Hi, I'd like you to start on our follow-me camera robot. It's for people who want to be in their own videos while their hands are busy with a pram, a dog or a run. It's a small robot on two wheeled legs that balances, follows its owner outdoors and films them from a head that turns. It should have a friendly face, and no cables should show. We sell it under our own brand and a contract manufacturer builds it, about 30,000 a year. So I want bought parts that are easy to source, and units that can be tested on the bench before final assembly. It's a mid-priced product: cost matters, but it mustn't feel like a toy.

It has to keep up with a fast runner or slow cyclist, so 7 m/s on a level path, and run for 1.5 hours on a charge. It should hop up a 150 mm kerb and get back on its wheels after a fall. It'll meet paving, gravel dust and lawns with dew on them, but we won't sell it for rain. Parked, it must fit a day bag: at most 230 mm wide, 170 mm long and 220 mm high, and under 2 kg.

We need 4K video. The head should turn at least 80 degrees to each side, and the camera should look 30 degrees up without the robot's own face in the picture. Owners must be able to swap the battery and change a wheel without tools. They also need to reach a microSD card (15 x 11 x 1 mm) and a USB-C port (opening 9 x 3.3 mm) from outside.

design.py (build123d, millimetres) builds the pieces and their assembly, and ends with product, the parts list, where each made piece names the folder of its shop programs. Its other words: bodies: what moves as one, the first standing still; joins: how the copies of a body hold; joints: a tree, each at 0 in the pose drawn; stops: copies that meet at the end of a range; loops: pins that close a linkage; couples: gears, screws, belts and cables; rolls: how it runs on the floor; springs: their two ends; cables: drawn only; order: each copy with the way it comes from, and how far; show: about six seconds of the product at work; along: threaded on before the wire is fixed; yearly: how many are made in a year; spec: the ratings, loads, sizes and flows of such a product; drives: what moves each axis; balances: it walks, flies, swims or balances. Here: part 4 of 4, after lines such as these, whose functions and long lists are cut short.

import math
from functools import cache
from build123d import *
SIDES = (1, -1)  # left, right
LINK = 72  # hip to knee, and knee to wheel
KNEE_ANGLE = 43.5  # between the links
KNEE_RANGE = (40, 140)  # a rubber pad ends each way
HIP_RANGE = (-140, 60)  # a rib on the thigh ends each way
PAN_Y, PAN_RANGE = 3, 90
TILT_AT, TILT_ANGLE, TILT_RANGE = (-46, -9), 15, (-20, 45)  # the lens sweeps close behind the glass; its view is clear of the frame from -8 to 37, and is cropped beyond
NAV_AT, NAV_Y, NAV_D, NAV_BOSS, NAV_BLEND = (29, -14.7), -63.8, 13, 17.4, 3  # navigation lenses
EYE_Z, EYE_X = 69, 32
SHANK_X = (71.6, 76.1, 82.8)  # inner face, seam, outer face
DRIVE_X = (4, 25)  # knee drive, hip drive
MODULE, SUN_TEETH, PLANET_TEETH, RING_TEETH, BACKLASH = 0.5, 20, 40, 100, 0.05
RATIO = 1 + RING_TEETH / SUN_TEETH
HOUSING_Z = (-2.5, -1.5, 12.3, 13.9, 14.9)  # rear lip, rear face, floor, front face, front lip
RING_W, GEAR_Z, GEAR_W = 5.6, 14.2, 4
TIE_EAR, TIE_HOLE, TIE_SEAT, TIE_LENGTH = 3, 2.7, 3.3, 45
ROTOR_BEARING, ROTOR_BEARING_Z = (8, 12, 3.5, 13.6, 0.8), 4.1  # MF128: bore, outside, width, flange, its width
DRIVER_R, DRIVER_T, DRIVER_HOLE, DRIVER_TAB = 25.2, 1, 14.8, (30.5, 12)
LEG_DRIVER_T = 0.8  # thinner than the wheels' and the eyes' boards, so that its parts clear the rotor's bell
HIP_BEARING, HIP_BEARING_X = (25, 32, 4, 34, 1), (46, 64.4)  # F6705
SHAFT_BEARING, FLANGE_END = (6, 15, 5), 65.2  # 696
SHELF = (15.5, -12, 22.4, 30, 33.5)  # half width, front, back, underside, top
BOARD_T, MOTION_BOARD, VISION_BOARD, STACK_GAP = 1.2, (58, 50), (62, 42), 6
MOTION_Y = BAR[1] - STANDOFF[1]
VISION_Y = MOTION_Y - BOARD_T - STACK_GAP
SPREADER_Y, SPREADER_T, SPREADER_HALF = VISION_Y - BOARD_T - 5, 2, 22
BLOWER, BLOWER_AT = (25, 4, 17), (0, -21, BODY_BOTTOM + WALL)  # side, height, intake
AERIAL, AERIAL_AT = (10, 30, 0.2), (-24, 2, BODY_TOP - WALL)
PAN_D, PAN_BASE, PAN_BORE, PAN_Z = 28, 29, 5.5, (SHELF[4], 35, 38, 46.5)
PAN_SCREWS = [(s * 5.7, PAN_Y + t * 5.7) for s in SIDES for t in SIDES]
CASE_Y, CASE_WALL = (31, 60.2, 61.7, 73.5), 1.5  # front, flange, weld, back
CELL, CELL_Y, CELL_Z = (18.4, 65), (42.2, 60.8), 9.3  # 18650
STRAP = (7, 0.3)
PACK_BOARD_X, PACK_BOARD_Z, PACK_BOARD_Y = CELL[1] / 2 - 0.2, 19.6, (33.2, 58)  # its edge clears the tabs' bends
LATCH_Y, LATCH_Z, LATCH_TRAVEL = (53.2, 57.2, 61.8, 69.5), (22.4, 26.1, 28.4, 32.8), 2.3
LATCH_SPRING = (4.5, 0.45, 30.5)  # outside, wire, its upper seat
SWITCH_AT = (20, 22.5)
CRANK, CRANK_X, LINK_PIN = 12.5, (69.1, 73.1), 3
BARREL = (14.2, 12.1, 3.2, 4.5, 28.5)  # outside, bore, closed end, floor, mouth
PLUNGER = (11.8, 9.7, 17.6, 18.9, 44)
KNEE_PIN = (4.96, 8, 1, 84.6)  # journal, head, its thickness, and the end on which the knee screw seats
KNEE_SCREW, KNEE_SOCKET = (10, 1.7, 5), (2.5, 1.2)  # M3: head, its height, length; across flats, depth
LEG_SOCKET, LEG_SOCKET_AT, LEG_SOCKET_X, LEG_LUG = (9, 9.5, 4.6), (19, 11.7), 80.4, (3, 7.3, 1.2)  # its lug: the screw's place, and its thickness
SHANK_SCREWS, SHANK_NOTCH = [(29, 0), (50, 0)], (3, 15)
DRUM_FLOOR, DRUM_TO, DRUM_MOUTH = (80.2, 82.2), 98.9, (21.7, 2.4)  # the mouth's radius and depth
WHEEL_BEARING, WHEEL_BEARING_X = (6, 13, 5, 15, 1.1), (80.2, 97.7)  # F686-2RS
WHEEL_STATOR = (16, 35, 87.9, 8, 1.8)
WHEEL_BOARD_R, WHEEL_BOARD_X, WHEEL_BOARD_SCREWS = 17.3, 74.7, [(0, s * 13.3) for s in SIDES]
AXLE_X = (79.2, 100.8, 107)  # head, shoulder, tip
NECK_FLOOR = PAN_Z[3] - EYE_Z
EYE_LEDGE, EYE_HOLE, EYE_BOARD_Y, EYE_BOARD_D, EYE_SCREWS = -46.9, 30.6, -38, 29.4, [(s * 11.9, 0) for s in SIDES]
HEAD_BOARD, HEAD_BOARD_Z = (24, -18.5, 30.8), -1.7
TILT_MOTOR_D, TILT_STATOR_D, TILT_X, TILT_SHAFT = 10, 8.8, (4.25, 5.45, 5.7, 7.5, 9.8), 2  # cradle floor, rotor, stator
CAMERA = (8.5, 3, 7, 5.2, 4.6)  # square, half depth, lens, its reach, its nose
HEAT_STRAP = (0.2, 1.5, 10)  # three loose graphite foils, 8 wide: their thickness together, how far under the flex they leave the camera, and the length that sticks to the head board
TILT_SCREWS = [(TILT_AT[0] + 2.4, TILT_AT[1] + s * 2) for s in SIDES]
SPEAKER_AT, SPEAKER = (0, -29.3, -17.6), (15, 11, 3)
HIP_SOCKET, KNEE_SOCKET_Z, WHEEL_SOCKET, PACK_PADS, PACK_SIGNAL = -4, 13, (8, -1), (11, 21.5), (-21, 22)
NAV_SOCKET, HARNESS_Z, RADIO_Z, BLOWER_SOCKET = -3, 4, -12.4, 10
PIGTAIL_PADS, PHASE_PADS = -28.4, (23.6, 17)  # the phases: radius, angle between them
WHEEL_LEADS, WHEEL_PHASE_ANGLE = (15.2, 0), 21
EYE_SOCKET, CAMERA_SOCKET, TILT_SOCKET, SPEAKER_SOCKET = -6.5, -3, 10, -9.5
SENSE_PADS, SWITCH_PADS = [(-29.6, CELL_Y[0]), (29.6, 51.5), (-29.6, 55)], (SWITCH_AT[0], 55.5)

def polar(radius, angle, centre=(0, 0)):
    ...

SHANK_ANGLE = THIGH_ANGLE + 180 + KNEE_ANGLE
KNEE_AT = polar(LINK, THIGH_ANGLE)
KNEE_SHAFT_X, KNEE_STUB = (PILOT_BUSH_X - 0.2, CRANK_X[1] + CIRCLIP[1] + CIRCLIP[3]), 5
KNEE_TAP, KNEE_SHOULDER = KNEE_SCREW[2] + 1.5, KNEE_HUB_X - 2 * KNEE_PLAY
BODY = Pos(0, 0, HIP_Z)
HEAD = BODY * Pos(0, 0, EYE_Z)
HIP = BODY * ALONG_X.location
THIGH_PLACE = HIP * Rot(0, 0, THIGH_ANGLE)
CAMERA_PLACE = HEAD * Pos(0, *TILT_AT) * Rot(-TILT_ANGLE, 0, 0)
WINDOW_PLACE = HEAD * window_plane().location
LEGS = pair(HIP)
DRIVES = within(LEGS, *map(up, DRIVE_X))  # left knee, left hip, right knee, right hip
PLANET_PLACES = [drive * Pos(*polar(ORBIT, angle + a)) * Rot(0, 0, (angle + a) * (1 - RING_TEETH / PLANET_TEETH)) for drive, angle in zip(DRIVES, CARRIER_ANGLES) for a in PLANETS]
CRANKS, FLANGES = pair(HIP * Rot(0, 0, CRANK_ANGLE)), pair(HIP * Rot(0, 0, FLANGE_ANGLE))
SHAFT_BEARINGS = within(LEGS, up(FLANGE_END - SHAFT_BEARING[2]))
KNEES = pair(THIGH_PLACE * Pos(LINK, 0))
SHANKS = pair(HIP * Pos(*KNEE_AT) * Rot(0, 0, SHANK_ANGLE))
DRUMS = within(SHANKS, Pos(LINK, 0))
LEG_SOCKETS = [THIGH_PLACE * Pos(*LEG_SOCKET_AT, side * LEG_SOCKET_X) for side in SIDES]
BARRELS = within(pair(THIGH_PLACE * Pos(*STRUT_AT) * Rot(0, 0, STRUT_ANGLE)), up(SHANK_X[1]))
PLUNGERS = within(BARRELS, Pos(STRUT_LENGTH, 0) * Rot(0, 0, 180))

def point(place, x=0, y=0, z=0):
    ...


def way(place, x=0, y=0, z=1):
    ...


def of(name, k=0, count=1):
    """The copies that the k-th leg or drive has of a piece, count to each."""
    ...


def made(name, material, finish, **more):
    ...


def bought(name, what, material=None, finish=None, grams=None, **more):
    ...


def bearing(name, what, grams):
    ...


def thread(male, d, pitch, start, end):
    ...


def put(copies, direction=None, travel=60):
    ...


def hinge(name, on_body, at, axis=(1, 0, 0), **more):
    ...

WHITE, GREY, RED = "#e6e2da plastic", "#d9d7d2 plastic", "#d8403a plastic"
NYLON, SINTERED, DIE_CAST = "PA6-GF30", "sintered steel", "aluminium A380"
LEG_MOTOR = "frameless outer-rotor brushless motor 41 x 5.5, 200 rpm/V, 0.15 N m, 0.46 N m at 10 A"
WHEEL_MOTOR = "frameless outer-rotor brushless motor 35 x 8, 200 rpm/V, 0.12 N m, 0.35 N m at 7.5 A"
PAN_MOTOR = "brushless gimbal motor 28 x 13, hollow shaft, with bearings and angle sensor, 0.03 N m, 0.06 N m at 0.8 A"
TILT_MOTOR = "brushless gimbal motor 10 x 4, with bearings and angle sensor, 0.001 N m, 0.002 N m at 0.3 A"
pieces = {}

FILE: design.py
for entry in [
    *(made(n, "ASA", WHITE) for n in ("Upper shell", "Belly", "Head front", "Head crown", "Head base", "Left thigh panel", "Right thigh panel", "Left hip disc", "Right hip disc")),
    *(made(n, NYLON, WHITE) for n in ("Left inner thigh", "Right inner thigh", "Left outer thigh", "Right outer thigh", "Outer shank", "Inner shank")),
    *(made(n, NYLON, GREY) for n in ("Rim", "Wheel nut")),
    *(made(n, "PC-ABS V0", WHITE) for n in ("Battery case", "Battery cap")),
    *(made(n, "acetal (POM)", WHITE) for n in ("Battery latch", "Strut barrel", "Strut plunger")),
    *(made(n, "TPU", RED) for n in ("Left ear", "Right ear")),
    *(made(n, "TPU", "#55565a rubber") for n in ("Fold pad", "Knee buffer")),
    made("Air duct", "PC-ABS", "black plastic"),
    made("Board insulator", "PET", "white plastic"),
    made("Pilot bush", "phosphor bronze", "bronze"),
    made("Thigh plate", "steel DC01", "zinc steel"),
    *(made(n, DIE_CAST, "aluminium") for n in ("Frame", "Heat spreader", "Motor housing", "Hip nose", "Stator carrier")),
    *(made(n, SINTERED, "steel") for n in ("Ring gear", "Planet gear", "Knee carrier", "Crank")),
    made("Sun shaft", "case-hardening steel 16MnCr5", "steel"),
    made("Knee shaft", "alloy steel 42CrMo4", "steel"),
    *(made(n, "FR4", "green") for n in ("Motion board", "Vision board", "Leg driver board", "Wheel driver board", "Head board", "Battery board")),
    *(made(n, "spring steel", "steel") for n in ("Knee spring", "Latch spring")),
    *(made(n, "copper", "copper") for n in ("Cell strap", "Cell tab")),
    made("Eye board", "FR4", "white"),
    made("Foot", "TPU", "#b9b6b0 rubber"),
    made("Tyre", "rubber NR", "#8b8a87 rubber"),
    made("Eye diffuser", "PC", "#c4c6c0 plastic"),
    made("Eye reflector", "PC", "white plastic"),
    made("Camera bezel", "PA6", "black plastic"),
    made("Camera cradle", "PC-ABS", "black plastic"),
    made("Tilt bracket", "aluminium 5052-H32", "aluminium"),
    made("Hip flange", "aluminium 6061-T6", "aluminium"),
    made("Knee rod", "steel C45", "zinc steel"),
    made("Knee pin", "stainless steel 304", "stainless steel", threads=[thread(False, 3, 0.5, (0, 0, KNEE_PIN[3]), (0, 0, KNEE_PIN[3] - KNEE_TAP))]),
    made("Knee screw", "stainless steel 304", "stainless steel", threads=[thread(True, 3, 0.5, (0, 0, -KNEE_SCREW[2]), (0, 0, -0.6))]),
    made("Axle", "stainless steel 304", "stainless steel", threads=[thread(True, 4, 0.7, (0, 0, AXLE_X[2]), (0, 0, AXLE_X[1] + 0.7))]),
    bought("Leg stator", LEG_MOTOR, "laminated silicon steel, copper", "copper", 44),
    bought("Leg rotor", LEG_MOTOR, "steel with neodymium magnets", "nickel", 21),
    bought("Wheel stator", WHEEL_MOTOR, "laminated silicon steel, copper", "copper", 44),
    bought("Wheel rotor", WHEEL_MOTOR, "steel with neodymium magnets", "nickel", 27),
    bought("Pan stator", PAN_MOTOR, "aluminium, steel, copper", "black paint", 14),
    bought("Pan rotor", PAN_MOTOR, "aluminium, steel, magnets", "black paint", 20, threads=[thread(False, 2, 0.4, (*p, PAN_Z[3]), (*p, PAN_Z[3] - 4)) for p in PAN_SCREWS]),
    bought("Tilt stator", TILT_MOTOR, "aluminium, steel, copper", "black paint", 0.9, threads=[thread(False, 1.6, 0.35, (TILT_X[4], *p), (TILT_X[3], *p)) for p in TILT_SCREWS]),
    bought("Tilt rotor", TILT_MOTOR, "steel, magnets", "black paint", 0.8),
    bearing("Rotor bearing", "flanged ball bearing MF128ZZ 8 x 12 x 3.5", 1.2),
    bearing("Hip bearing", "flanged thin-section ball bearing F6705 25 x 32 x 4", 7.5),
    bearing("Shaft bearing", "ball bearing 696ZZ 6 x 15 x 5", 3.9),
    bought("Knee bush", "flanged self-lubricating plain bush 5 x 7 x 4, flange 11 x 1, 80 MPa", "fibre-filled polymer", "#4a4a48 plastic", 0.2),
    bearing("Wheel bearing", "flanged ball bearing F686-2RS 6 x 13 x 5", 3),
    bought("Rotor magnet", "encoder ring magnet 20 x 9.4 x 0.6, 14 poles on its face", "bonded neodymium", "black paint", 0.9),
    bought("Axle magnet", "sensor magnet 6 x 1.5, magnetised across", "neodymium", "nickel", 0.3),
    bought("Planet bush", "oiled sintered bronze bush 4 x 6 x 4", "sintered bronze", "bronze", 0.4),
    bought("Crank pin", "headed dowel pin 3 m6 x 8", "steel", "steel", 0.6),
    bought("Ring dowel", "coiled spring pin ISO 8750 2 x 6", "spring steel", "steel", 0.1),
    bought("Cable bush", "nylon cable bush 6.5 x 5.3 x 3.5", "nylon", "black plastic", 0.1),
    bought("Rod bush", "wrapped composite bush 3 x 4.5 x 3", "steel, bronze and PTFE", "bronze", 0.2),
    bought("Rotor spacer", "bearing spacer sleeve 8.05 x 9.2 x 2.8", "stainless steel", "steel", 0.35),
    bought("Crank spacer", "bearing spacer sleeve 6.1 x 8 x 1", "stainless steel", "steel", 0.17),
    bought("Thrust washer", "thrust washer 6.1 x 9 x 0.4", "bronze with PTFE", "bronze", 0.1),
    *(bought(n, "compression limiter sleeve 2.6 x 4 x 2", "brass", "brass", 0.12) for n in ("Side sleeve", "Thigh sleeve")),
    bought("Wheel spacer", "bearing spacer sleeve 6.1 x 8 x 7.5", "stainless steel", "steel", 1.2),
    bought("Hip spacer", "bearing spacer sleeve 25.05 x 27.2 x 10.4", "aluminium", "aluminium", 2.5),
    bought("Cable liner", "nylon sleeving 2.7 x 3.2", "nylon", "white plastic", 0.15),
    bought("Crank circlip", "shaft circlip DIN 471 5 x 0.6, groove 4.8 x 0.7", "spring steel", "blackened spring steel", 0.08, flexible=True),
    bought("Leg socket", "keyed wire-to-wire socket with screw lug, 4 poles, 8 A", "nylon, gold-plated brass", "black plastic", 0.7),
    bought("Leg plug", "keyed wire-to-wire plug, 4 poles, 8 A", "nylon, gold-plated brass", "black plastic", 0.5),
    bought("Blower", "blower fan 25 x 25 x 4, 5 V 0.3 W, with leads", "plastic, copper, steel", "black plastic", 3),
    bought("Aerial", "self-adhesive film aerial 2.4 GHz, 30 x 10, with coaxial lead", "polyimide, copper", "black plastic", 0.6),
    bought("Board spacer", "spacer sleeve 2.7 x 5 x 6", "aluminium", "aluminium", 0.2),
    bought("Main camera", "4K camera module, 155 degree lens, 3.3 V 0.8 W, with a self-adhesive heat strap of three graphite foils 8 x 0.04", "glass, plastic", "black plastic", 1.2),
    bought("Navigation camera", "fisheye camera module 13, 3.3 V 0.3 W", "glass, plastic", "black plastic", 3),
    bought("Window glass", "coated cover glass 14.9 x 11.1 x 0.55", "glass", "clear", 0.2),
    bought("Speaker", "speaker 15 x 11 x 3, 8 ohm, 1 W, with leads", "steel, neodymium, plastic", "black paint", 1.5),
    bought("Processor", "vision processor with memory, BGA 15 x 15, 3 W", "silicon, epoxy", "black plastic", 0.8),
    bought("Thermal pad", "thermal gap pad 15 x 15 x 1.5, 3 W/mK", "silicone", "grey rubber", 0.9),
    bought("Cell", "lithium-ion cell 18650, 3.6 V 2.5 Ah 20 A", "steel can, nickel-plated", "green plastic", 45),
    bought("Battery plug", "panel plug for battery packs, 2 floating power blades 25 A and 2 signal pins, with leads", "nylon, gold-plated brass", "black plastic", 4),
    bought("Battery socket", "board socket for battery packs, 2 power blades 25 A and 2 signal pins", "nylon, gold-plated brass", "black plastic", 1.5),
    bought("Power switch", "sealed push switch 8, 24 V 0.1 A, with leads", "plastic", GREY, 1.5),
    *(bought(n, f"long button head socket screw M2.5 x {TIE_LENGTH}", "steel", "blackened steel", 1.8, threads=[thread(True, 2.5, 0.45, (0, 0, -TIE_LENGTH + 12), (0, 0, -TIE_LENGTH))]) for n in ("Tie screw", "Side screw")),
    bought("Flange screw", "countersunk screw ISO 7046 M2.5 x 10", "steel", "blackened steel", 0.4, threads=[thread(True, 2.5, 0.45, (0, 0, -1.5), (0, 0, -10))]),
    *(bought(n, what, finish="blackened steel") for n, what in {
        "Stack screw": "ISO7380 M2.5x20", "Carrier screw": "ISO7380 M2.5x5", "Belly screw": "ISO7045 M2x5", "Shelf screw": "ISO7045 M2x5",
        "Neck screw": "ISO7045 M2x5", "Driver screw": "ISO7045 M1.6x4", "Tilt screw": "ISO7045 M1.6x3", "Shell screw": "TAPPING 2x8", "Panel screw": "TAPPING 2x10", "Thigh screw": "TAPPING 2x8",
        "Shank screw": "TAPPING 2x8", "Wheel board screw": "TAPPING 2x6", "Socket screw": "TAPPING 2x6", "Head screw": "TAPPING 2x8", "Head rear screw": "TAPPING 2x6", "Head inner screw": "TAPPING 2x6", "Eye screw": "TAPPING 2x6"}.items()),
    *(bought(n, what) for n, what in {"Planet pin": "ISO2338 4x6", "Flange dowel": "ISO2338 2x8", "Strut pin": "ISO2338 3x16", "Shank pin": "ISO2338 3x8", "Wheel nut insert": "INSERT M4x6"}.items()),
]:
    pieces |= entry

X, Y, Z = [1, 0, 0], [0, 1, 0], [0, 0, 1]
FRONT, DOWN, RIGHT = [0, -1, 0], [0, 0, -1], [-1, 0, 0]
HEAD_PIECES = ["Pan rotor", "Head base", "Head crown", "Head front", "Head board", "Tilt bracket", "Tilt stator", "Camera bezel", "Window glass", "Speaker", "Left ear", "Right ear"]
bodies = {
    "body": ["Frame-1"],
    "head": [f"{n}-1" for n in HEAD_PIECES] + [c for n, count in (("Neck screw", 4), ("Head screw", 2), ("Head rear screw", 2), ("Head inner screw", 6), ("Tilt screw", 2), ("Eye reflector", 2), ("Eye diffuser", 2), ("Eye board", 2), ("Eye screw", 4)) for c in of(n, 0, count)],
    "camera": ["Tilt rotor-1", "Camera cradle-1", "Main camera-1"],
    "battery": ["Battery case-1", "Battery cap-1", "Battery board-1", "Battery socket-1", "Power switch-1", "Latch spring-1", *of("Cell", 0, 4), *of("Cell strap", 0, 3), *of("Cell tab", 0, 2)],
    "latch": ["Battery latch-1"],
}
LATCH_MIDDLE = (LATCH_Y[2] + LATCH_Y[3] - 1) / 2
joints = [
    hinge("pan", "body", point(BODY, 0, PAN_Y, PAN_Z[1] + 1.5), Z, range=[-PAN_RANGE, PAN_RANGE]) | {"moves": "head"},
    hinge("tilt", "head", point(CAMERA_PLACE, TILT_X[3] + 0.6), RIGHT, range=[a - TILT_ANGLE for a in TILT_RANGE]) | {"moves": "camera"},
    {"name": "battery", "type": "slide", "on": "body", "moves": "battery", "at": point(BODY, 0, 50), "axis": Y, "range": [0, 35], "comes_out": True, "after": {"latch": LATCH_TRAVEL}},
    {"name": "latch", "type": "slide", "on": "battery", "moves": "latch", "at": point(BODY, 0, LATCH_MIDDLE, LATCH_Z[1]), "axis": DOWN, "range": [0, LATCH_TRAVEL]},
]
stops = [{"joint": "latch", "at": 0, "between": ["Battery latch-1", "Battery cap-1"]}, {"joint": "latch", "at": LATCH_TRAVEL, "between": ["Battery latch-1", "Battery cap-1"]},
         *({"joint": "pan", "at": side * PAN_RANGE, "between": ["Head base-1", "Upper shell-1"]} for side in SIDES)]
springs = [{"copy": "Latch spring-1", "from": ["battery", point(BODY, 0, LATCH_MIDDLE, LATCH_Z[0] - LATCH_TRAVEL)], "to": ["latch", point(BODY, 0, LATCH_MIDDLE, LATCH_SPRING[2])]}]
drives = [{"joint": "pan", "by": ["Pan stator-1", "Pan rotor-1"], "rated": 0.03, "peak": 0.06, "speed": 180}, {"joint": "tilt", "by": ["Tilt stator-1", "Tilt rotor-1"], "rated": 0.001, "peak": 0.002, "speed": 180}]
loops, couples = [], []
joins = [
    *([foot, "Belly-1", "snap"] for foot in of("Foot", 0, 4)),
    ["Cable bush-1", "Frame-1", "glue"], ["Processor-1", "Vision board-1", "solder"], ["Thermal pad-1", "Processor-1", "glue"],  # the pad sticks by its own tack
    *([copy, "Upper shell-1", "glue"] for copy in (*of("Navigation camera", 0, 2), "Aerial-1")), ["Blower-1", "Belly-1", "glue"], ["Air duct-1", "Belly-1", "glue"],
    ["Battery cap-1", "Battery case-1", "weld"], ["Power switch-1", "Battery cap-1", "glue"], ["Battery socket-1", "Battery board-1", "solder"],  # the cap is welded by ultrasound
    *([cell, "Battery case-1", "glue"] for cell in ("Cell-1", "Cell-2")), *([cell, "Battery cap-1", "glue"] for cell in ("Cell-3", "Cell-4")),
    *([f"Cell strap-{k}", f"Cell-{k + n}", "weld"] for k in (1, 2, 3) for n in (0, 1)),  # by laser
    *(join for tab, cell in ((1, 1), (2, 4)) for join in ([f"Cell tab-{tab}", f"Cell-{cell}", "weld"], [f"Cell tab-{tab}", "Battery board-1", "solder"])),
    ["Camera cradle-1", "Tilt rotor-1", "glue"], ["Main camera-1", "Camera cradle-1", "glue"], ["Camera bezel-1", "Head front-1", "glue"], ["Window glass-1", "Camera bezel-1", "glue"],
    ["Speaker-1", "Head base-1", "glue"], ["Left ear-1", "Head base-1", "snap"], ["Right ear-1", "Head base-1", "snap"],
    *(join for k in (1, 2) for join in ([f"Eye reflector-{k}", "Head front-1", "glue"], [f"Eye diffuser-{k}", "Head front-1", "glue"])),
]
core_steps, leg_steps, groups = [], [], []

for k, (hand, side) in enumerate(zip(("left", "right"), SIDES)):
    out, inward, Hand = [side, 0, 0], [-side, 0, 0], hand.title()
    one, two = (lambda name: f"{name}-{k + 1}"), (lambda name: of(name, k, 2))
    hip, knee, crank, wheel, rod, barrel, plunger = (f"{hand} {n}" for n in ("hip", "knee", "crank", "wheel", "rod", "strut", "plunger"))
    inner, outer, panel, disc = (f"{Hand} {n}-1" for n in ("inner thigh", "outer thigh", "thigh panel", "hip disc"))
    rings = lambda name, n: [f"{name} outer ring-{n}", f"{name} inner ring-{n}"]

    bodies[f"{hand} thigh"] = [inner, outer, panel, disc, *map(one, ("Hip flange", "Flange dowel", "Thigh plate", "Shaft bearing outer ring", "Panel screw", "Thigh screw", "Strut pin", "Hip spacer")),
                               *map(one, ("Knee pin", "Knee screw", "Knee buffer", "Leg socket", "Leg plug", "Socket screw")),
                               *two("Hip bearing inner ring"), *of("Thigh sleeve", k, 3), *of("Flange screw", k, 3), *of("Planet pin", 2 * k + 1, 3)]
    bodies[f"{hand} shank"] = [*map(one, ("Outer shank", "Inner shank", "Fold pad", "Stator carrier", "Wheel stator", "Wheel driver board")), *of("Carrier screw", k, 3),
                               *(c for n in ("Knee bush", "Wheel bearing outer ring", "Shank pin", "Shank screw", "Wheel board screw") for c in two(n))]
    bodies[wheel] = [*map(one, ("Axle", "Axle magnet", "Wheel spacer", "Wheel rotor", "Rim", "Tyre", "Wheel nut", "Wheel nut insert")), *two("Wheel bearing inner ring")]
    bodies[crank] = [*map(one, ("Knee carrier", "Knee shaft", "Cable liner", "Thrust washer", "Shaft bearing inner ring", "Crank spacer", "Crank", "Crank circlip", "Crank pin")), *of("Planet pin", 2 * k, 3)]
    bodies[rod] = [one("Knee rod"), *two("Rod bush")]
    bodies[barrel] = [one("Strut barrel"), one("Knee spring")]
    bodies[plunger] = [one("Strut plunger")]

    joints += [
        hinge(hip, "body", point(LEGS[k], z=sum(HIP_BEARING_X) / 2), range=list(HIP_RANGE)) | {"moves": f"{hand} thigh"},
        hinge(knee, f"{hand} thigh", point(KNEES[k], z=SHANK_X[1]), range=[a - KNEE_ANGLE for a in KNEE_RANGE]) | {"moves": f"{hand} shank"},
        hinge(wheel, f"{hand} shank", point(DRUMS[k], z=sum(WHEEL_BEARING_X) / 2)),
        hinge(crank, "body", point(SHAFT_BEARINGS[k], z=SHAFT_BEARING[2] / 2)),
        hinge(rod, f"{hand} shank", point(SHANKS[k], -CRANK, 0, SHANK_X[1])),
        hinge(barrel, f"{hand} thigh", point(BARRELS[k])),
        {"name": plunger, "type": "slide", "on": barrel, "moves": plunger, "at": point(BARRELS[k], BARREL[4] - 5), "axis": way(BARRELS[k], 1, 0, 0)},
    ]
    loops += [{"between": [rod, crank], "at": point(CRANKS[k], CRANK, 0, SHANK_X[1]), "axis": X}, {"between": [plunger, f"{hand} shank"], "at": point(PLUNGERS[k]), "axis": X}]
    stops += [{"joint": knee, "at": angle - KNEE_ANGLE, "between": between} for angle, between in zip(KNEE_RANGE, ([one("Fold pad"), outer], [one("Inner shank"), one("Knee buffer")]))]
    stops += [{"joint": hip, "at": angle, "between": [inner, one("Hip nose")]} for angle in HIP_RANGE]
    springs.append({"copy": one("Knee spring"), "from": [barrel, point(BARRELS[k], BARREL[3])], "to": [plunger, point(PLUNGERS[k], PLUNGER[3])]})
    drives.append({"joint": wheel, "by": [one("Wheel stator"), one("Wheel rotor")], "rated": 0.12, "peak": 0.35, "speed": 13200})

    groups.append({"group": f"{knee} sun", "steps": [put(f"Sun shaft-{2 * k + 1}"), put(one("Pilot bush"), out, 10)]})
    planets = lambda joint: [put(f"@{joint} planet {n}", inward, 10) for n in (1, 2, 3)]  # grease holds them on their pins until they mesh

    # Both motors stand on the body, so the knee's angle is the crank's less the hip's. In a jump they turn opposite ways, and the knee opens at twice the speed listed.
    # A rotor's sensor repeats with each of its magnet's seven pole pairs, every 8.6 degrees of its joint: at power-up the knee creeps to its fold pad and the hip to a stop, and the rotors' turns are counted from there.
    for d, (joint, carrier, carrier_body) in enumerate(((knee, crank, crank), (hip, hip, f"{hand} thigh")), 2 * k):
        own, rotor = (lambda name: f"{name}-{d + 1}"), f"{joint} rotor"
        bodies[rotor] = [own("Leg rotor"), own("Sun shaft"), own("Rotor magnet"), own("Rotor spacer"), *of("Rotor bearing inner ring", d, 2)] + [one("Pilot bush")] * (joint == knee)
        joints.append(hinge(rotor, "body", point(DRIVES[d], z=(ROTOR_BEARING_Z + HOUSING_Z[3]) / 2)))
        couples.append({"follows": rotor, "drive": carrier, "ratio": RATIO, "between": [own("Sun shaft"), of("Planet gear", d, 3)[0]]})
        for n, (planet, bush) in enumerate(zip(of("Planet gear", d, 3), of("Planet bush", d, 3))):
            name = f"{joint} planet {n + 1}"
            bodies[name] = [planet, bush]
            joins.append([bush, planet, "press"])
            groups.append({"group": name, "steps": [put(planet), put(bush, out, 10)]})
            joints.append(hinge(name, carrier_body, point(PLANET_PLACES[3 * d + n], z=GEAR_Z + GEAR_W / 2)))
            couples.append({"follows": name, "drive": carrier, "ratio": -RING_TEETH / PLANET_TEETH, "between": [planet, own("Ring gear")]})
        drives.append({"joint": joint, "by": [own("Leg stator"), own("Leg rotor")], "rated": 0.85, "peak": 2.6, "speed": 2400, **({"with": hip} if joint == knee else {})})
        joins += [[own("Leg stator"), own("Motor housing"), "glue"], [own("Leg rotor"), own("Sun shaft"), "press"], [own("Rotor magnet"), own("Leg rotor"), "glue"], [own("Ring dowel"), own("Ring gear"), "press"],
                  *([c, own("Motor housing"), "press"] for c in of("Rotor bearing outer ring", d, 2)), *([c, own("Sun shaft"), "press"] for c in of("Rotor bearing inner ring", d, 2)),
                  *([c, one("Knee carrier" if joint == knee else "Hip flange"), "press"] for c in of("Planet pin", d, 3))]
        groups.append({"group": f"{joint} motor", "steps": [
            put(own("Motor housing")), put(rings("Rotor bearing", 2 * d + 1), inward, 20), put(own("Rotor spacer"), out, 20), put(rings("Rotor bearing", 2 * d + 2), out, 20), put(own("Leg stator"), inward, 25),
            put(f"@{knee} sun" if joint == knee else own("Sun shaft"), out, 25), put(own("Leg rotor"), inward, 25), put(own("Rotor magnet"), inward, 15), put(own("Leg driver board"), inward, 15),
            put(of("Driver screw", d, 2), inward, 15), *[put(one("Board insulator"), inward, 10)] * (joint == hip)]})
        groups.append({"group": f"{joint} ring", "steps": [put(own("Ring gear")), put(own("Ring dowel"), out, 10)]})
        core_steps += [put(f"@{joint} motor", out), put(f"@{joint} ring", out), put(f"@{joint} carrier", out)]
    core_steps += [put(of("Tie screw", k, 3), out), put(rings("Shaft bearing", k + 1), out, 20)]

    joins += [
        [one("Knee shaft"), one("Knee carrier"), "press"], [one("Crank"), one("Knee shaft"), "press"], [one("Crank pin"), one("Crank"), "press"],
        [one("Crank circlip"), one("Knee shaft"), "snap"], [one("Cable liner"), one("Knee shaft"), "glue"],
        [one("Shaft bearing inner ring"), one("Knee shaft"), "press"], [one("Shaft bearing outer ring"), one("Hip flange"), "press"], [one("Flange dowel"), one("Hip flange"), "press"],
        *([c, one("Hip nose"), "press"] for c in two("Hip bearing outer ring")), *([c, one("Hip flange"), "press"] for c in two("Hip bearing inner ring")),
        *([c, one("Knee rod"), "press"] for c in two("Rod bush")), [one("Strut pin"), inner, "press"], [disc, inner, "glue"],
        [one("Pilot bush"), f"Sun shaft-{2 * k + 1}", "press"], [one("Board insulator"), f"Leg driver board-{2 * k + 2}", "glue"],
        [one("Knee buffer"), inner, "glue"], [one("Fold pad"), one("Outer shank"), "glue"], [one("Leg plug"), one("Leg socket"), "press"],
        [one("Strut plunger"), one("Strut barrel"), "snap"],
        *([c, one(half), "press"] for c, half in zip(two("Knee bush"), ("Inner shank", "Outer shank"))),
        *([c, one("Outer shank"), "press"] for c in two("Shank pin")), [two("Shank pin")[0], one("Inner shank"), "press"],
        *([c, one("Stator carrier"), "press"] for c in two("Wheel bearing outer ring")), *([c, one("Axle"), "press"] for c in two("Wheel bearing inner ring")),
        [one("Wheel stator"), one("Stator carrier"), "glue"], [one("Wheel rotor"), one("Axle"), "press"], [one("Axle magnet"), one("Axle"), "glue"],
        [one("Tyre"), one("Rim"), "glue"],
        [one("Wheel nut insert"), one("Wheel nut"), "press"], [one("Knee pin"), inner, "press"],  # both are knurled and pressed in hot
    ]
    along_strut = way(BARRELS[k], 1, 0, 0)
    groups += [
        {"group": f"{knee} carrier", "steps": [put(one("Knee carrier")), put(of("Planet pin", 2 * k, 3), inward, 15), put(one("Knee shaft"), out, 15), put(one("Cable liner"), inward, 60),
                                               put(one("Thrust washer"), out, 55), *planets(knee)]},
        {"group": f"{hip} carrier", "steps": [put(one("Hip nose")), put(rings("Hip bearing", 2 * k + 1), inward, 15), put(one("Hip flange"), inward, 25), put(one("Hip spacer"), out, 25), put(rings("Hip bearing", 2 * k + 2), out, 15),
                                              put(of("Planet pin", 2 * k + 1, 3), inward, 15), put(one("Flange dowel"), out, 15), *planets(hip)]},
        {"group": f"{wheel} motor", "steps": [put(one("Stator carrier")), put(rings("Wheel bearing", 2 * k + 1), inward, 15), put(one("Axle"), inward, 35), put(one("Wheel spacer"), out, 30),
                                              put(rings("Wheel bearing", 2 * k + 2), out, 20), put(one("Wheel stator"), out, 25), put(one("Wheel rotor"), out, 30), put(one("Axle magnet"), inward, 10)]},
        {"group": rod, "steps": [put(one("Knee rod")), put(two("Rod bush"), out, 10), put(one("Crank"), inward, 15), put(one("Crank pin"), out, 15)]},  # on the bench, with an anvil under the crank's eye
        {"group": barrel, "steps": [put(one("Strut barrel")), put(one("Knee spring"), along_strut, 35), put(one("Strut plunger"), along_strut, 35)]},
        {"group": f"{hand} shank", "steps": [
            put(one("Outer shank")), put(f"@{wheel} motor", out, 30), put(of("Carrier screw", k, 3), inward, 15), put(one("Wheel driver board"), inward, 15), put(two("Wheel board screw"), inward, 15),
            put([two("Knee bush")[1], one("Fold pad")], out, 15), put(two("Shank pin"), inward, 15), put(f"@{rod}", inward, 15), put(f"@{barrel}", inward, 25),
            put(one("Inner shank"), inward, 25), put(two("Knee bush")[0], inward, 15), put(two("Shank screw"), inward, 15)]},
        {"group": f"{hand} inner thigh", "steps": [put(inner), put(one("Knee pin"), inward, 25), put([one("Strut pin"), one("Knee buffer"), *of("Thigh sleeve", k, 3)], out, 20)]},
        {"group": wheel, "steps": [put(one("Rim")), put(one("Tyre"), inward, 30)]},
        {"group": f"{wheel} nut", "steps": [put(one("Wheel nut")), put(one("Wheel nut insert"), inward, 15)]},
    ]
    # The shank goes on its pin with the knee open, where the strut's barbs hold the spring, and with it the warmed crank on its hexagon; then the wheel's lead is plugged in.
    leg_steps += [put(f"@{hand} inner thigh", out, 30), put(one("Thigh plate"), out, 25), put(of("Flange screw", k, 3), out, 25), put(one("Crank spacer"), out, 20),
                  put(disc, out, 25), put(f"@{hand} shank", out, 40), put(one("Crank circlip"), out, 10), put(one("Leg socket"), out, 15), put(one("Socket screw"), out, 15), put(one("Leg plug"), way(LEG_SOCKETS[k], 1, 0, 0), 8),
                  put(outer, out, 45), put([one("Knee screw"), one("Thigh screw")], out, 30), put(panel, out, 20), put(one("Panel screw"), out, 20), put(f"@{wheel}", out, 30), put(f"@{wheel} nut", out, 20)]

groups += [
    {"group": "upper shell", "steps": [put("Upper shell-1"), put(of("Navigation camera", 0, 2), FRONT, 25), put("Aerial-1", DOWN, 60)]},
    {"group": "belly", "steps": [put("Belly-1"), put("Blower-1", Z, 60), put("Air duct-1", Z, 60)]},
    {"group": "vision board", "steps": [put("Vision board-1"), put("Processor-1", FRONT, 10), put("Thermal pad-1", FRONT, 10)]},
    {"group": "gimbal", "steps": [put("Tilt bracket-1"), put(["Tilt stator-1", "Tilt rotor-1"], RIGHT, 15), put(of("Tilt screw", 0, 2), X, 10), put("Camera cradle-1", RIGHT, 15), put("Main camera-1", RIGHT, 15)]},
    *({"group": f"eye {k + 1}", "steps": [put(f"Eye reflector-{k + 1}"), put(f"Eye board-{k + 1}", Y, 10), put(of("Eye screw", k, 2), Y, 10)]} for k in (0, 1)),
    {"group": "face", "steps": [put("Head front-1"), put("@eye 1", FRONT, 25), put("@eye 2", FRONT, 25), put(of("Eye diffuser", 0, 2), FRONT, 15), put("Camera bezel-1", way(WINDOW_PLACE), 10), put("Window glass-1", way(WINDOW_PLACE), 10)]},
    {"group": "cells", "steps": [put("Cell-1"), put("Cell-2", DOWN, 20), put("Cell-3", Y, 20), put("Cell-4", Y, 20), put(["Cell strap-1", "Cell strap-3"], RIGHT, 10), put(["Cell strap-2", "Cell tab-1", "Cell tab-2"], X, 10), put("Battery board-1", RIGHT, 15), put("Battery socket-1", Z, 15)]},
    {"group": "latch", "steps": [put("Battery latch-1"), put("Latch spring-1", DOWN, 15)]},
    {"group": "battery cap", "steps": [put("Battery cap-1"), put("Power switch-1", Y, 15), put("@latch", FRONT, 25)]},
    {"group": "battery", "steps": [put("Battery case-1"), put("@cells", Y, 45), put("@battery cap", Y, 30)]},
]
# Each side's drives are stacked with the hip axis upright, every piece on the spigot and dowel of the last; the wheels' leads are threaded before the boards go on.
order = groups + [
    put("Frame-1"), put("Cable bush-1", Z, 10), put(["Pan stator-1", "Pan rotor-1"], Z, 20), put("Battery plug-1", Z, 25), put(of("Shelf screw", 0, 6), Z, 20), *core_steps,
    put("Motion board-1", FRONT, 20), put(of("Board spacer", 0, 4), FRONT, 15), put("@vision board", FRONT, 20), put("Heat spreader-1", FRONT, 20), put(of("Stack screw", 0, 4), FRONT, 30),
    put("@belly", DOWN, 80), put(of("Belly screw", 0, 6), DOWN, 25), put("Side sleeve-1", X, 10), put("Side screw-1", X), put("Side sleeve-2", RIGHT, 10), put("Side screw-2", RIGHT),
    put("@battery", Y, 50), put("@upper shell", Z, 80), put(of("Shell screw", 0, 4), DOWN, 70),
    put(of("Foot", 0, 4), DOWN, 10), *leg_steps,
    put("Head base-1", Z, 20), put(of("Neck screw", 0, 4), Z, 30), put("Speaker-1", Z, 30), put("@gimbal", Z, 30), put("Head board-1", Z, 20), put(of("Head inner screw", 0, 6), Z, 20),
    put("Head crown-1", Z, 30), put("@face", FRONT, 55), put(["Head screw-1", "Head rear screw-1"], X, 25), put(["Head screw-2", "Head rear screw-2"], RIGHT, 25), put("Left ear-1", X, 25), put("Right ear-1", RIGHT, 25),
]


def cable(d, colour, *runs):
    """Each run: a body, the place its points are given in, and the points with their headings."""
    return {"d": d, "finish": f"{colour} rubber", "through": [[body, point(place, *at), way(place, *Vector(heading).normalized())] for body, place, points in runs for at, heading in points]}


# Rails: 14.4 V, 20 A lasting and 40 A for the 60 ms of a jump, from four 18650 cells, through the battery board's two 12 A fuses and its protection switches, the battery plug
#   and two 1.5 mm2 leads to the motion board. The push switch on the pack starts the pack's own controller, which closes the switches, and opens them when it is held; it reports on a serial line.
#   On the motion board, switch transistors feed the six leg and wheel drivers, each through a fuse of its own; they open when the controller lets go or its watchdog resets it.
#   A clamp diode holds that rail under 29 V, and above 17.5 V the drivers brake into their windings. Each driver makes 8 V for its gates and 3.3 V for its logic.
#   A converter gives 5 V, 3 A to the pan driver, the blower, the vision board and the head. The pack is charged outside the robot, in a charger that takes its socket.
# Hip and knee motors, 10 A peak: three phase leads each to their leg driver board, which reads the rotor's ring magnet; a flat four-core lead with 14.4 V, its return and CAN to the motion board,
#   0.5 mm2 for 3.3 A lasting, fused at 6 A.
# Wheel motors, 7.5 A peak: three phase leads each to their wheel driver board, which reads the axle's magnet; a round four-core lead with 14.4 V, its return and CAN, 0.35 mm2 for 2.6 A lasting, fused at 4 A.
#   It runs through the liner of the hollow knee shaft to the leg socket, which is screwed into the thigh; the shank's own lead plugs in there, and bows toward the upper wall as the knee opens.
# Pan motor and its angle sensor, 0.8 A: flat lead to the driver on the motion board. The body's inertial sensor is on that board. Blower, 60 mA: a lead to its switch on that board's back.
# Navigation cameras: a flex each to the processor on the vision board, which has 5 V and a serial line from the motion board. Aerial: a coaxial lead to the radio module on that board.
#   These three have a loop, so that they are plugged in while the upper shell is held 45 mm up.
# Head: one harness of 5 V and micro-coax, 30 ways, from the vision board through the hollow pan shaft to the head board. It takes the main camera, the card, USB and the microphone to the processor,
#   and a serial line to the gimbal's controller. From the head board: the tilt motor and its angle sensor, 0.3 A, the main camera's flex, the speaker and the two eye boards. There are no brakes.
SOCKET_Y, LANE_Y, VISION_SOCKET_Y = MOTION_Y - BOARD_T - 1, -33.5, VISION_Y - BOARD_T - 1
EDGE_X, EDGE_Z, BOARD_TOP = MOTION_BOARD[0] / 2, MOTION_BOARD[1] / 2, HEAD_BOARD_Z + BOARD_T + 1
PACK_TOP, STRAP_Z = PACK_BOARD_Z + BOARD_T, HEAD_BOARD_Z - HEAT_STRAP[0] / 2
cables = [
    cable(1.2, "white", ("body", BODY, [((-9, 28.5, 31), RIGHT), ((-21, 17, 32), FRONT), ((-21, -8, 32), FRONT), ((PACK_SIGNAL[0], MOTION_Y, PACK_SIGNAL[1]), FRONT)])),
    cable(1, "black", ("body", BODY, [((0, PAN_Y - PAN_D / 2, 36.5), FRONT), ((0, -28, 35.5), (0, -1, -0.2)), ((0, SOCKET_Y, EDGE_Z), DOWN)])),
    cable(0.9, "white", ("body", BODY, [((0, SOCKET_Y, -EDGE_Z), DOWN), ((0, (SOCKET_Y + VISION_SOCKET_Y) / 2, -EDGE_Z - 3.7), FRONT), ((0, VISION_SOCKET_Y, -EDGE_Z), Z), ((0, VISION_SOCKET_Y, -VISION_BOARD[1] / 2), Z)])),
    cable(0.8, "red", ("body", BODY, [((BLOWER[0] / 2 - 1.5, BLOWER_AT[1] - BLOWER[0] / 2, BLOWER_AT[2] + 2.5), FRONT), ((BLOWER_SOCKET + 0.5, MOTION_Y, -30.5), Z), ((BLOWER_SOCKET, MOTION_Y + 1.5, -EDGE_Z), Z)])),
    cable(1.1, "black", ("body", BODY, [((AERIAL_AT[0], AERIAL_AT[1] + AERIAL[1] / 2, AERIAL_AT[2] - 0.8), Y), ((-28.5, 22, 36.5), RIGHT), ((-33, 16, 34), FRONT), ((-29, -20, 34), (0.4, -1, 0)),
                                        ((-7.3, VISION_Y + 2.5, 19), DOWN), ((-7.3, VISION_Y + 3.2, -4), DOWN), ((4, VISION_Y + 3.2, RADIO_Z - 4), (1, 0, -1))])),
    cable(2.6, "black", ("body", BODY, [((0, VISION_Y, HARNESS_Z), Y), ((0, -12, HARNESS_Z + 1), Y), ((0, PAN_Y, 20), Z), ((0, PAN_Y, SHELF[3]), Z)]),
          ("head", HEAD, [((0, PAN_Y, NECK_FLOOR + 8), Z), ((0, PAN_Y, HEAD_BOARD_Z), Z)])),
    cable(0.3, "orange", ("camera", CAMERA_PLACE, [((CAMERA_SOCKET + 1, CAMERA[1], 0), Y)]),
          ("head", HEAD, [((CAMERA_SOCKET + 1, -34, -3), Z), ((CAMERA_SOCKET, -28, 4.5), Y), ((CAMERA_SOCKET, HEAD_BOARD[1], BOARD_TOP), Y)])),
    cable(HEAT_STRAP[0], "black", ("camera", CAMERA_PLACE, [((0, CAMERA[1], -HEAT_STRAP[1]), Y)]),  # the heat strap, from the camera's back to the head board's planes
          ("head", HEAD, [((0, -30, -13), Y), ((0, -24.5, -7.5), Z), ((0, HEAD_BOARD[1], STRAP_Z), Y), ((0, HEAD_BOARD[1] + HEAT_STRAP[2], STRAP_Z), Y)])),
    cable(0.8, "black", ("head", HEAD, [((TILT_X[3] + 1, *polar(TILT_STATOR_D / 2, 60, TILT_AT)), (0, 1, 1.7)), ((TILT_SOCKET - 1, -30, 1), Y), ((TILT_SOCKET, HEAD_BOARD[1], BOARD_TOP), Y)])),
    cable(0.8, "red", ("head", HEAD, [((-6, SPEAKER_AT[1] + 3, SPEAKER_AT[2] + SPEAKER[2]), Z), ((SPEAKER_SOCKET, HEAD_BOARD[1] + 0.5, HEAD_BOARD_Z - 1), Y)])),
    cable(0.8, "black", ("battery", BODY, [((SWITCH_AT[0], CASE_Y[3] - 8, SWITCH_AT[1] + 1.5), FRONT), ((SWITCH_PADS[0], SWITCH_PADS[1] + 3.2, PACK_TOP + 3.2), FRONT), ((*SWITCH_PADS, PACK_TOP), DOWN)])),
]
for (x, y), start in zip(SENSE_PADS, ((CELL_Y[0], CELL_Z), (sum(CELL_Y) / 2, -CELL_Z), (CELL_Y[1], CELL_Z))):  # the cells' balance leads
    side = math.copysign(1, x)
    cables.append(cable(0.5, "yellow", ("battery", BODY, [((side * (CELL[1] / 2 + STRAP[1]), start[0], start[1] + STRAP[0] / 2), Z), ((x + side * 3.6, y, PACK_TOP), Z),
                                                          ((x + side * 1.8, y, PACK_TOP + 1.8), (-side, 0, 0)), ((x, y, PACK_TOP), DOWN)])))
for drive in DRIVES:  # the phase leads pass round the rotor's mouth
    for n in (-1, 0, 1):
        radial, a = (*polar(1, 30 * n), 0), 30 * n
        cables.append(cable(0.8, "copper", ("body", drive, [((*polar(19, a), 11.75), radial), ((*polar(22.4, a), 11.75), radial), ((*polar(24.9, a), 9.2), DOWN), ((*polar(PHASE_PADS[0], n * PHASE_PADS[1]), LEG_DRIVER_T), DOWN)])))

for k, (hand, s) in enumerate(zip(("left", "right"), SIDES)):
    out, inward, axial, shank = (s, 0, 0), (-s, 0, 0), (0, 0, s), HIP * Pos(*KNEE_AT) * Rot(0, 0, SHANK_ANGLE)
    knee_pads, hip_pads = (s * (x + LEG_DRIVER_T) for x in DRIVE_X)
    cables += [
        cable(2.6, ("red", "black")[k], ("body", BODY, [((s * 9, 26, 32.5), out), ((s * 17.5, 17.5, 32.8), FRONT), ((s * 17.5, -8, 32.5), FRONT), ((s * PACK_PADS[0], MOTION_Y, PACK_PADS[1]), FRONT)])),
        cable(1.4, "black", ("body", BODY, [((hip_pads, PIGTAIL_PADS, 0), (s, -0.45, 0)), ((s * 34.3, -34.3, HIP_SOCKET / 2), (0, -1, -0.2)), ((s * EDGE_X, SOCKET_Y, HIP_SOCKET), inward)])),
        cable(1.4, "black", ("body", BODY, [((knee_pads, PIGTAIL_PADS, 0), (s, -0.7, 0)), ((s * 16, LANE_Y, 3), (s, 0, 0.2)), ((s * EDGE_X, LANE_Y, 4.5), out),
                                            ((s * 34.2, (LANE_Y + SOCKET_Y) / 2, (4.5 + KNEE_SOCKET_Z) / 2), (0, -0.67, 1)), ((s * EDGE_X, SOCKET_Y, KNEE_SOCKET_Z), inward)])),
        cable(0.3, "orange", ("body", BODY, [((s * NAV_AT[0], SPREADER_Y + 2, NAV_AT[1]), Y), ((s * 36, VISION_SOCKET_Y - 0.5, -6), Z), ((s * 36, VISION_SOCKET_Y, 14), Z), ((s * 34.5, VISION_SOCKET_Y + 1, 16), inward),
                                             ((s * 33, VISION_SOCKET_Y + 1, 14), DOWN), ((s * 33, VISION_SOCKET_Y, 0), DOWN), ((s * VISION_BOARD[0] / 2, VISION_SOCKET_Y, NAV_SOCKET), inward)])),
        cable(1.4, "white", ("head", HEAD, [((s * HEAD_BOARD[0], EYE_SOCKET, BOARD_TOP), out), ((s * EYE_X, EYE_SOCKET - 8, BOARD_TOP), FRONT), ((s * EYE_X, EYE_BOARD_Y + DRIVER_T, 0), FRONT)])),
        *(cable(0.8, "copper", (f"{hand} shank", DRUMS[k], [((WHEEL_LEADS[0], n, WHEEL_STATOR[2] - WHEEL_STATOR[4]), DOWN), ((WHEEL_LEADS[0], n, DRUM_FLOOR[0] + 0.3), DOWN),
                                                            ((*polar(WHEEL_LEADS[0], n * WHEEL_PHASE_ANGLE), WHEEL_BOARD_X + DRIVER_T), DOWN)])) for n in (-1, 0, 1)),
        cable(2.4, "grey",
              ("body", BODY, [((s * WHEEL_SOCKET[0], SOCKET_Y, WHEEL_SOCKET[1] - s), inward), ((0, SOCKET_Y + WHEEL_SOCKET[0], -1.3 * (1 + s)), Y), ((0, -9, -1.3 * s), Y), ((s * 9, 0, 0), out), ((s * 20, 0, 0), out)]),
              (f"{hand} thigh", THIGH_PLACE, [((0, 0, s * KNEE_SHAFT_X[1]), axial), ((6.5, 4.2, s * 81.2), (1, 0.75, 0)), ((*LEG_SOCKET_AT, s * LEG_SOCKET_X), X)])),
        cable(2.4, "grey",
              (f"{hand} thigh", THIGH_PLACE, [((LEG_SOCKET_AT[0] + LEG_SOCKET[0] + 5, LEG_SOCKET_AT[1], s * LEG_SOCKET_X), X), ((50, 11, s * 81.2), X), ((LINK - 6, 9, s * 81.9), X), ((LINK, 9, s * 81.9), X)]),
              (f"{hand} shank", shank, [((*polar(9.1, 155), s * 81.8), (*polar(1, 65), -0.1 * s)), ((0, 9.1, s * 79.7), (1, 0, -0.1 * s)), ((6.2, 6.6, s * 79.4), (1, -0.8, 0)), ((SHANK_NOTCH[1], 3.9, s * 79.4), X),
                                        ((25, 4.1, s * 79.4), X), ((SHANK_SCREWS[1][0], 3.6, s * 77.7), (1, 0, -0.1 * s)), ((LINK - WHEEL_BOARD_R + 2, 3, s * 76.9), X)])),
    ]


def pose(hip, knee, roll, pan, tilt, seconds):
    legs = {f"{hand} {joint}": angle for hand in ("left", "right") for joint, angle in (("hip", hip), ("knee", knee))}
    return {"move": {**legs, "roll": roll, "pan": pan, "tilt": tilt}, "seconds": seconds}


product = {
    "name": "Wheel-legged camera companion robot",
    "yearly": 30000,
    "balances": True,
    "rolls": {"along": FRONT, "wheels": [["left wheel", "Tyre-1"], ["right wheel", "Tyre-2"]]},
    "pieces": pieces, "bodies": bodies, "joins": joins, "joints": joints, "stops": stops, "loops": loops, "couples": couples, "springs": springs, "drives": drives, "cables": cables, "order": order,
    "show": [{"light": True, "seconds": 0.3}, pose(0, 0, 0, 50, 25, 1), pose(-20, 40, 110, -50, -20, 1.5), pose(-35, 70, 200, 0, 0, 1), pose(1, -3, 240, 0, 15, 0.9), pose(-47, 95, 270, 0, 0, 0.5), pose(0, 0, 300, 0, 0, 0.8)],
    "spec": {"grams": 1900, "size": [224, None, None], "volts": 14.4, "watts": 20, "run_hours": 1.5},
}
